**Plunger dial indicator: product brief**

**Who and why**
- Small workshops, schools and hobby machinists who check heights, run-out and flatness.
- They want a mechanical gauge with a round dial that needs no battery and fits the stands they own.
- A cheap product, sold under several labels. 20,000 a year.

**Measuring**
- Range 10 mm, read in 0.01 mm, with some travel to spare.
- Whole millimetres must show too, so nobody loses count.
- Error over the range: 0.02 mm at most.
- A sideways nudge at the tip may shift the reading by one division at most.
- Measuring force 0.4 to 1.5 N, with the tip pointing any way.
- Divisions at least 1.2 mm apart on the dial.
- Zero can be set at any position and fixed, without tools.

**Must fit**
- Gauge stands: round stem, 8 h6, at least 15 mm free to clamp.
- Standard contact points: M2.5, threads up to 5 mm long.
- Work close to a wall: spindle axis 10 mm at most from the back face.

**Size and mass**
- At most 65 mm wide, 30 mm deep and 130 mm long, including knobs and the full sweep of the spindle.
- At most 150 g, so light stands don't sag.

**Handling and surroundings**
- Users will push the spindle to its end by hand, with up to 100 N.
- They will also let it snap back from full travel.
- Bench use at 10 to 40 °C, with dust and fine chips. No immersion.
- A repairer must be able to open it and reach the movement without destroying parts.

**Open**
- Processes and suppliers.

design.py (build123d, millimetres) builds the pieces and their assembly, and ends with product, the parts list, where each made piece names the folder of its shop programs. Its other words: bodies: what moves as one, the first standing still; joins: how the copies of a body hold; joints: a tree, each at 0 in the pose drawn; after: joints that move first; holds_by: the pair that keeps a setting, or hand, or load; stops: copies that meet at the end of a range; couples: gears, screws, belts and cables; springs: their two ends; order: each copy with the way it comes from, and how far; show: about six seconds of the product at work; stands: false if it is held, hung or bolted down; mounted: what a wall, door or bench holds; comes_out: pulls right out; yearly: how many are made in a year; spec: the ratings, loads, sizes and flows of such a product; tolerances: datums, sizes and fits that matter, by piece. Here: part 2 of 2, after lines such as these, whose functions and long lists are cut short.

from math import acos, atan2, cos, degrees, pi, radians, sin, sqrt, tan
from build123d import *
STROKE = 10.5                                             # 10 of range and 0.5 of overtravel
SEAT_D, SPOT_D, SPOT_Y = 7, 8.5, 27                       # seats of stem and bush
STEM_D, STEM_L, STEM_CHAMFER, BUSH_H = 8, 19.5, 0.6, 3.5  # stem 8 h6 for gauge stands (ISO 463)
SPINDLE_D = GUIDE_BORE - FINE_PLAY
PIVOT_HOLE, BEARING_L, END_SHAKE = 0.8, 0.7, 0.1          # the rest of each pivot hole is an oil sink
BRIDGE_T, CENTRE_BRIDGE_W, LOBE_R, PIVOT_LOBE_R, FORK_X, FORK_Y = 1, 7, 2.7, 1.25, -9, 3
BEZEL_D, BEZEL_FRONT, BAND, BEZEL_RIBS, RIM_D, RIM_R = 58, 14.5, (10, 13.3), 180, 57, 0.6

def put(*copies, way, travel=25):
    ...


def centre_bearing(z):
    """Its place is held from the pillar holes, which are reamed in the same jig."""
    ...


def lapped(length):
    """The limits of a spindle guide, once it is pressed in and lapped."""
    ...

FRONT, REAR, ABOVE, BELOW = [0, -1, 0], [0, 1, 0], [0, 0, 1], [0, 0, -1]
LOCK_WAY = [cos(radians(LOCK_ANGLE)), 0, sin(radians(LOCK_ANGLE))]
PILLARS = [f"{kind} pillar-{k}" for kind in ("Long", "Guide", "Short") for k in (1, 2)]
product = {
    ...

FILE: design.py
    "order": [
        # once stem and bush are pressed in, one lap is run through both guides; the spindle is propped from the front for its stop pin
        {"put": ["Case-1"]}, put("Stem-1", way=BELOW), put("Bush-1", way=ABOVE), put("Spring post-1", way=REAR),
        put("Spindle-1", way=ABOVE, travel=100), put("Stop pin-1", way=REAR), put("Buffer ring-1", way=ABOVE), put("Cap-1", way=ABOVE),
        {"group": "tip", "steps": [{"put": ["Contact point-1"]}, put("Ball-1", way=BELOW)]}, put("@tip", way=BELOW),
        {"put": ["Guide pin-1"], "path": [[4, 0, 0], [0, 20, 0]]}, put("Return spring-1", way=REAR),
        {"group": "drive", "steps": [{"put": ["Rack pinion-1"]}, put("Drive wheel-1", way=FRONT)]},
        {"group": "hairspring", "steps": [{"put": ["Collet-1"]}, put("Hairspring-1", way=REAR)]},
        {"group": "take-up", "steps": [{"put": ["Take-up arbor-1"]}, put("Take-up wheel-1", way=FRONT), put("@hairspring", way=REAR)]},
        {"group": "movement", "steps": [
            {"put": ["Main plate-1"]},
            put(*PILLARS, "Spring post-2", way=REAR),
            put("Centre pinion-1", way=REAR), put("@drive", way=REAR), put("@take-up", way=REAR),
            put("Centre bridge-1", way=REAR), put("Screw-5", "Screw-6", way=REAR),
            put("Wheel bridge-1", way=REAR), put("Screw-1", "Screw-2", way=REAR)]},
        # all six pivots get a drop of clock oil; the movement goes in on the pin wrench, wound and swung clear of the rack
        # its screws are tightened once the guide is on and the mesh set
        put("@movement", way=FRONT), put("Screw-7", "Screw-8", way=FRONT),
        {"put": ["Guide-1"], "path": [[1.5, 0, 0], [0, 20, 0]]}, put("Screw-3", "Screw-4", way=REAR),
        put("Retainer-1", way=FRONT), put("Inner dial-1", way=FRONT), put("Dial screw-1", "Dial screw-2", way=FRONT),
        put("Wave washer-1", way=FRONT), put("Scale ring-1", way=FRONT),
        # the hands are pushed on their tapers with about 45 N, the short one over a stake behind the wheel bridge's prong
        {"group": "short hand", "steps": [{"put": ["Counter hand-1"]}, put("Counter hub-1", way=FRONT)]}, put("@short hand", way=FRONT),
        {"group": "long hand", "steps": [{"put": ["Hand-1"]}, put("Hub-1", way=FRONT)]}, put("@long hand", way=FRONT),
        # a press domes the crystal until it passes the bezel's lip; the bezel goes on with its notch over the scale's zero
        {"group": "bezel", "steps": [{"put": ["Bezel-1"]}, put("Crystal-1", way=FRONT)]}, put("@bezel", way=FRONT),
        put("Shoe-1", way=LOCK_WAY), put("Lock screw-1", way=LOCK_WAY),
        put("Back-1", way=REAR), put("Back screw-1", "Back screw-2", "Back screw-3", way=REAR),
    ],
    "show": [
        {"move": {"plunge": 0.9}, "seconds": 1}, {"move": {"lock": 180}, "seconds": 0.4}, {"move": {"zero": 36}, "seconds": 0.6},
        {"move": {"lock": 0}, "seconds": 0.4}, {"move": {"plunge": 10}, "seconds": 2.6}, {"move": {"plunge": 0}, "seconds": 1.5},
    ],
    "tolerances": {
        "Main plate": centre_bearing(BEARING_L / 2), "Centre bridge": centre_bearing(BRIDGE_T - BEARING_L / 2),
        "Stem": lapped(STEM_L), "Bush": lapped(BUSH_H),
        "Spindle": {"features": [{"at": [SPINDLE_D / 2, 0, -SPOT_Y], "size": "h5", "ra": 0.2}]},
    },
    "stands": False, "mounted": ["Stem-1"],
    "spec": {"size": [BEZEL_D, None, 107], "grams": 124, "mates": [["Spindle-1", "M2.5"]],
             "loads": [{"joint": "plunge", "newtons": 100}, {"joint": "lock", "newton_metres": 0.15}],   # a hand's full force
             "work": [{"drive": "plunge", "by": "finger", "out": "hand", "travel": 360 * STROKE}]},
}
